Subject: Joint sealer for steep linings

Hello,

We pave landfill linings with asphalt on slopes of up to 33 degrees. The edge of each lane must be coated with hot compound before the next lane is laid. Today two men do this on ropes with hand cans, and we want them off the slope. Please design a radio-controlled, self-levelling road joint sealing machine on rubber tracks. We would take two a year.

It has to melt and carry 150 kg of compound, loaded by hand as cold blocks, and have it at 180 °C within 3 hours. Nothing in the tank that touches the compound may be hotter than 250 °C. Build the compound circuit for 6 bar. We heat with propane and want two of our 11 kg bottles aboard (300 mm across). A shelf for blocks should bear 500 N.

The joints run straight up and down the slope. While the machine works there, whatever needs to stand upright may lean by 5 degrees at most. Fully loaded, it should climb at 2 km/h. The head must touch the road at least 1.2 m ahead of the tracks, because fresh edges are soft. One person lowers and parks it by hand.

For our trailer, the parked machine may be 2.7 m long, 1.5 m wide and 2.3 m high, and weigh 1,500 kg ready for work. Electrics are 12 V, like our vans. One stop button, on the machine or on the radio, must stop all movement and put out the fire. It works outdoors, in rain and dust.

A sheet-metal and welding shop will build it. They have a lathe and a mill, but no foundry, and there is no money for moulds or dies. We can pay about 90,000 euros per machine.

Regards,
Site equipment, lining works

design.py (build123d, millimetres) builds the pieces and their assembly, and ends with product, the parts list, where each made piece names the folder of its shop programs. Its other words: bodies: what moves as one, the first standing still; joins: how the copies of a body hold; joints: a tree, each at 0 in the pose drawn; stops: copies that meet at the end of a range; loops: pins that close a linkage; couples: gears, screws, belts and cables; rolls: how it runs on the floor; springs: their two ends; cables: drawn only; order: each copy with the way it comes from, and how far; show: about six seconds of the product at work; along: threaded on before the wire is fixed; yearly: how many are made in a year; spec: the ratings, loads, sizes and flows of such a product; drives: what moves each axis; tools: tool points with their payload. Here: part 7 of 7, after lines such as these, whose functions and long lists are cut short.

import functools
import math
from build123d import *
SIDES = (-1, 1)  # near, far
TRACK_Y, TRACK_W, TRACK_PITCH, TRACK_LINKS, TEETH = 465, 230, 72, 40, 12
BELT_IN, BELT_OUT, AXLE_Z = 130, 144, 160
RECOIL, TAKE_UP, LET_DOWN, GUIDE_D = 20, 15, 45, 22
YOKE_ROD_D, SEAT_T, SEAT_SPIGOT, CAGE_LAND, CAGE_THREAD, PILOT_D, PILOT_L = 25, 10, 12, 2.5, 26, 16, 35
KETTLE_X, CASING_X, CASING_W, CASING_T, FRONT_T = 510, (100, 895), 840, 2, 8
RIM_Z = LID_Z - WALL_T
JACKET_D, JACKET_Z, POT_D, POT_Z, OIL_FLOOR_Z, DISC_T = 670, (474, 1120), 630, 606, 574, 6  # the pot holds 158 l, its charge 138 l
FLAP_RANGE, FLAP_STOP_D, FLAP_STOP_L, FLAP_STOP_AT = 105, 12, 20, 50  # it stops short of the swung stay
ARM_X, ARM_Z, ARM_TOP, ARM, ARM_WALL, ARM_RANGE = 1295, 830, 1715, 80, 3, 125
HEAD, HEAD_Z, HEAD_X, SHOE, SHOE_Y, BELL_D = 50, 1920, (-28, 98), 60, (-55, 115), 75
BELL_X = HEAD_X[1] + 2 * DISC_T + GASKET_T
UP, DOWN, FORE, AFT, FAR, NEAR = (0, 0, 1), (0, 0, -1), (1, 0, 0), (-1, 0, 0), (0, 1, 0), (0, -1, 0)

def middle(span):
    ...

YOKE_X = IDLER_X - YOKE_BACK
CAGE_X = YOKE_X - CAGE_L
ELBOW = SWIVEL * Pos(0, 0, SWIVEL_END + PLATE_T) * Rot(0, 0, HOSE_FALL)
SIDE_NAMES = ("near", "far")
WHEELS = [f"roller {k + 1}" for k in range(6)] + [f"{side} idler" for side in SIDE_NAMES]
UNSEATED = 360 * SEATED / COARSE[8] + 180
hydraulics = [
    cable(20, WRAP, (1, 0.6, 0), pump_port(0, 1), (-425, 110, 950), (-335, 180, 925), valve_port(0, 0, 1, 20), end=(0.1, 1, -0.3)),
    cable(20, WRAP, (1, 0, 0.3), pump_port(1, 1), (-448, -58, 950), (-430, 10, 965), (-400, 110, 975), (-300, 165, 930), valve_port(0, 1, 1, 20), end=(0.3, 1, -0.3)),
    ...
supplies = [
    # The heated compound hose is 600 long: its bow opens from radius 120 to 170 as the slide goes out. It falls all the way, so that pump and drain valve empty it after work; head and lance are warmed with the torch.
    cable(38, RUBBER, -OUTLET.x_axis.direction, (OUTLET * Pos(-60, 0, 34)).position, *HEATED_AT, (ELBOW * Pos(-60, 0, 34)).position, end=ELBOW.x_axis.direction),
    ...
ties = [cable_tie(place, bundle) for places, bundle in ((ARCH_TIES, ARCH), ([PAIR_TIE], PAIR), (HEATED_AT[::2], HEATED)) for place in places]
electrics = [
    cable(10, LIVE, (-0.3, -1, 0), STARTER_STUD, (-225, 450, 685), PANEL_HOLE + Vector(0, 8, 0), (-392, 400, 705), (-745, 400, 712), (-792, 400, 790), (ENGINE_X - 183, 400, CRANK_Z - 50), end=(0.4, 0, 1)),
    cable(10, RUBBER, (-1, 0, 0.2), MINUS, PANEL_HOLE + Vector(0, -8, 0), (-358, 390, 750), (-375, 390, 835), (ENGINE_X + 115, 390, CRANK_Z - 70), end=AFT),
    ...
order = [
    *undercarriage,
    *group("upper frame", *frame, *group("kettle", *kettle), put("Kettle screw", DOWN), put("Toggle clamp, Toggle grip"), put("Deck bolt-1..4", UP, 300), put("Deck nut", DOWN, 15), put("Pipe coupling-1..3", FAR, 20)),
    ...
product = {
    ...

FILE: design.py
    "stops": [
        {"joint": "level", "at": 0, "between": ["Beam-1", "Rest pad-1"]},
        {"joint": "arm", "at": 0, "between": ["Arm tube-1", "Stop bar-1"]}, {"joint": "arm", "at": ARM_RANGE, "between": ["Arm tube-1", "Arm buffer-1"]},
        {"joint": "stay", "at": 0, "between": ["Stay-1", "Stay stop-1"]}, {"joint": "stay", "at": 90, "between": ["Stay-1", "Stay stop-1"]},
        {"joint": "flap", "at": 0, "between": ["Flap-1", "Loading box-1"]}, {"joint": "flap", "at": FLAP_RANGE, "between": ["Flap-1", "Flap stop-1"]},
        *[{"joint": f"{side} recoil", "at": 0, "between": [f"Cage washer-{k + 1}", f"Spring seat-{k + 3}"]} for k, side in enumerate(SIDE_NAMES)],
        *[{"joint": f"{side} recoil", "at": -RECOIL, "between": [f"Cage nut-{k + 1}", f"Track adjuster-{k + 1}"]} for k, side in enumerate(SIDE_NAMES)],
    ],
    "couples": [{"follows": name, "drive": f"{SIDE_NAMES[k]} track", "between": [wheel, f"Sprocket-{k + 1}"], "belt": f"Track-{k + 1}"} for k in (0, 1)
                for name, wheel in [(WHEELS[6 + k], f"Idler rim-{k + 1}"), *[(WHEELS[n], f"Roller-{n + 1}") for n in range(3 * k, 3 * k + 3)]]],
    "rolls": {"along": list(FORE), "wheels": [[f"{side} track", f"Sprocket-{k + 1}"] for k, side in enumerate(SIDE_NAMES)]},
    "springs": [{"copy": f"Recoil spring-{k + 1}", "from": ["undercarriage", [CAGE_X + SEAT_T, SIDES[k] * TRACK_Y, AXLE_Z]], "to": [f"{side} yoke", [YOKE_X - SEAT_T, SIDES[k] * TRACK_Y, AXLE_Z]]} for k, side in enumerate(SIDE_NAMES)],
    "drives": [
        *[{"joint": f"{side} track", "by": [f"Travel drive case-{k + 1}", f"Travel drive hub-{k + 1}"], "rated": 700, "peak": 870, "speed": 290, "brake": True} for k, side in enumerate(SIDE_NAMES)],
        {"joint": "stroke", "by": ["Cylinder barrel-1", "Cylinder rod-1"], "rated": 30000, "peak": 56000, "speed": 50, "brake": True},  # the brake is its pair of load-holding valves
        {"joint": "agitator", "by": ["Stirrer motor-1", "Stirrer motor shaft-1"], "rated": 300, "peak": 380, "speed": 240},
        {"joint": "compound pump", "by": ["Pump motor-1", "Pump motor shaft-1"], "rated": 45, "peak": 57, "speed": 2400},
    ],
    "tools": [{"on": "Pot floor-1", "at": [KETTLE_X, 0, middle((POT_Z, RIM_Z))], "payload_kg": 150}],  # the charge of compound
    "spec": {
        "grams": 1075000,  # an estimate: 1,350 kg ready for work, less compound, oils, petrol and the second bottle
        "volts": 12,
        "hot": {"Burner-1": 600, "Burner sleeve-1": 250, "Flue stub-1": 700, "Uptake-1": 700, "Pass stub-1": 650, "Pass shroud-1": 440, "Flue-1": 350, "Jacket floor-1": 300, "Jacket-1": 220, "Firebox floor-1": 80, "Pipe heater-1": 180},
        "flows": [{"of": "bitumen", "bar": 6, "in": list((ELBOW * Pos(-55, 0, 34)).position), "out": [ARM_X + BELL_X + 20, 0, HEAD_Z], "open": {"head valve": 90}, "shut": {"head valve": 0}, "bore": 10}],
        "loads": [{"on": "Table-1", "newtons": 500, "way": list(DOWN)}, {"on": "Pot floor-1", "newtons": 1500, "way": list(DOWN)}, {"in": "Stand pipe-1", "bar": 6}],
    },
    "cables": hydraulics + supplies + electrics + ties,
    "order": order,
    "show": [
        {"move": {"stroke": 500, "engine": 1440, "agitator": 240}, "seconds": 1.2},
        {"move": {"stroke": 0, "engine": 2880, "agitator": 480, "stay clamp": 540, "flap": 100}, "seconds": 1.2},
        {"move": {"flap": 0}, "seconds": 0.3},
        {"move": {"stay": 90, "lance clamp": UNSEATED}, "seconds": 0.5},
        {"move": {"arm": 115, "lance.slide": 250, "lance.turn": 0, "agitator": 720}, "seconds": 1.2},
        {"move": {"lance clamp": 0, "head valve": 90}, "seconds": 0.4},
        {"move": {"roll": -900, "engine": 5760, "agitator": 1200, "compound pump": 2880}, "seconds": 2, "steady": True},
    ],
}
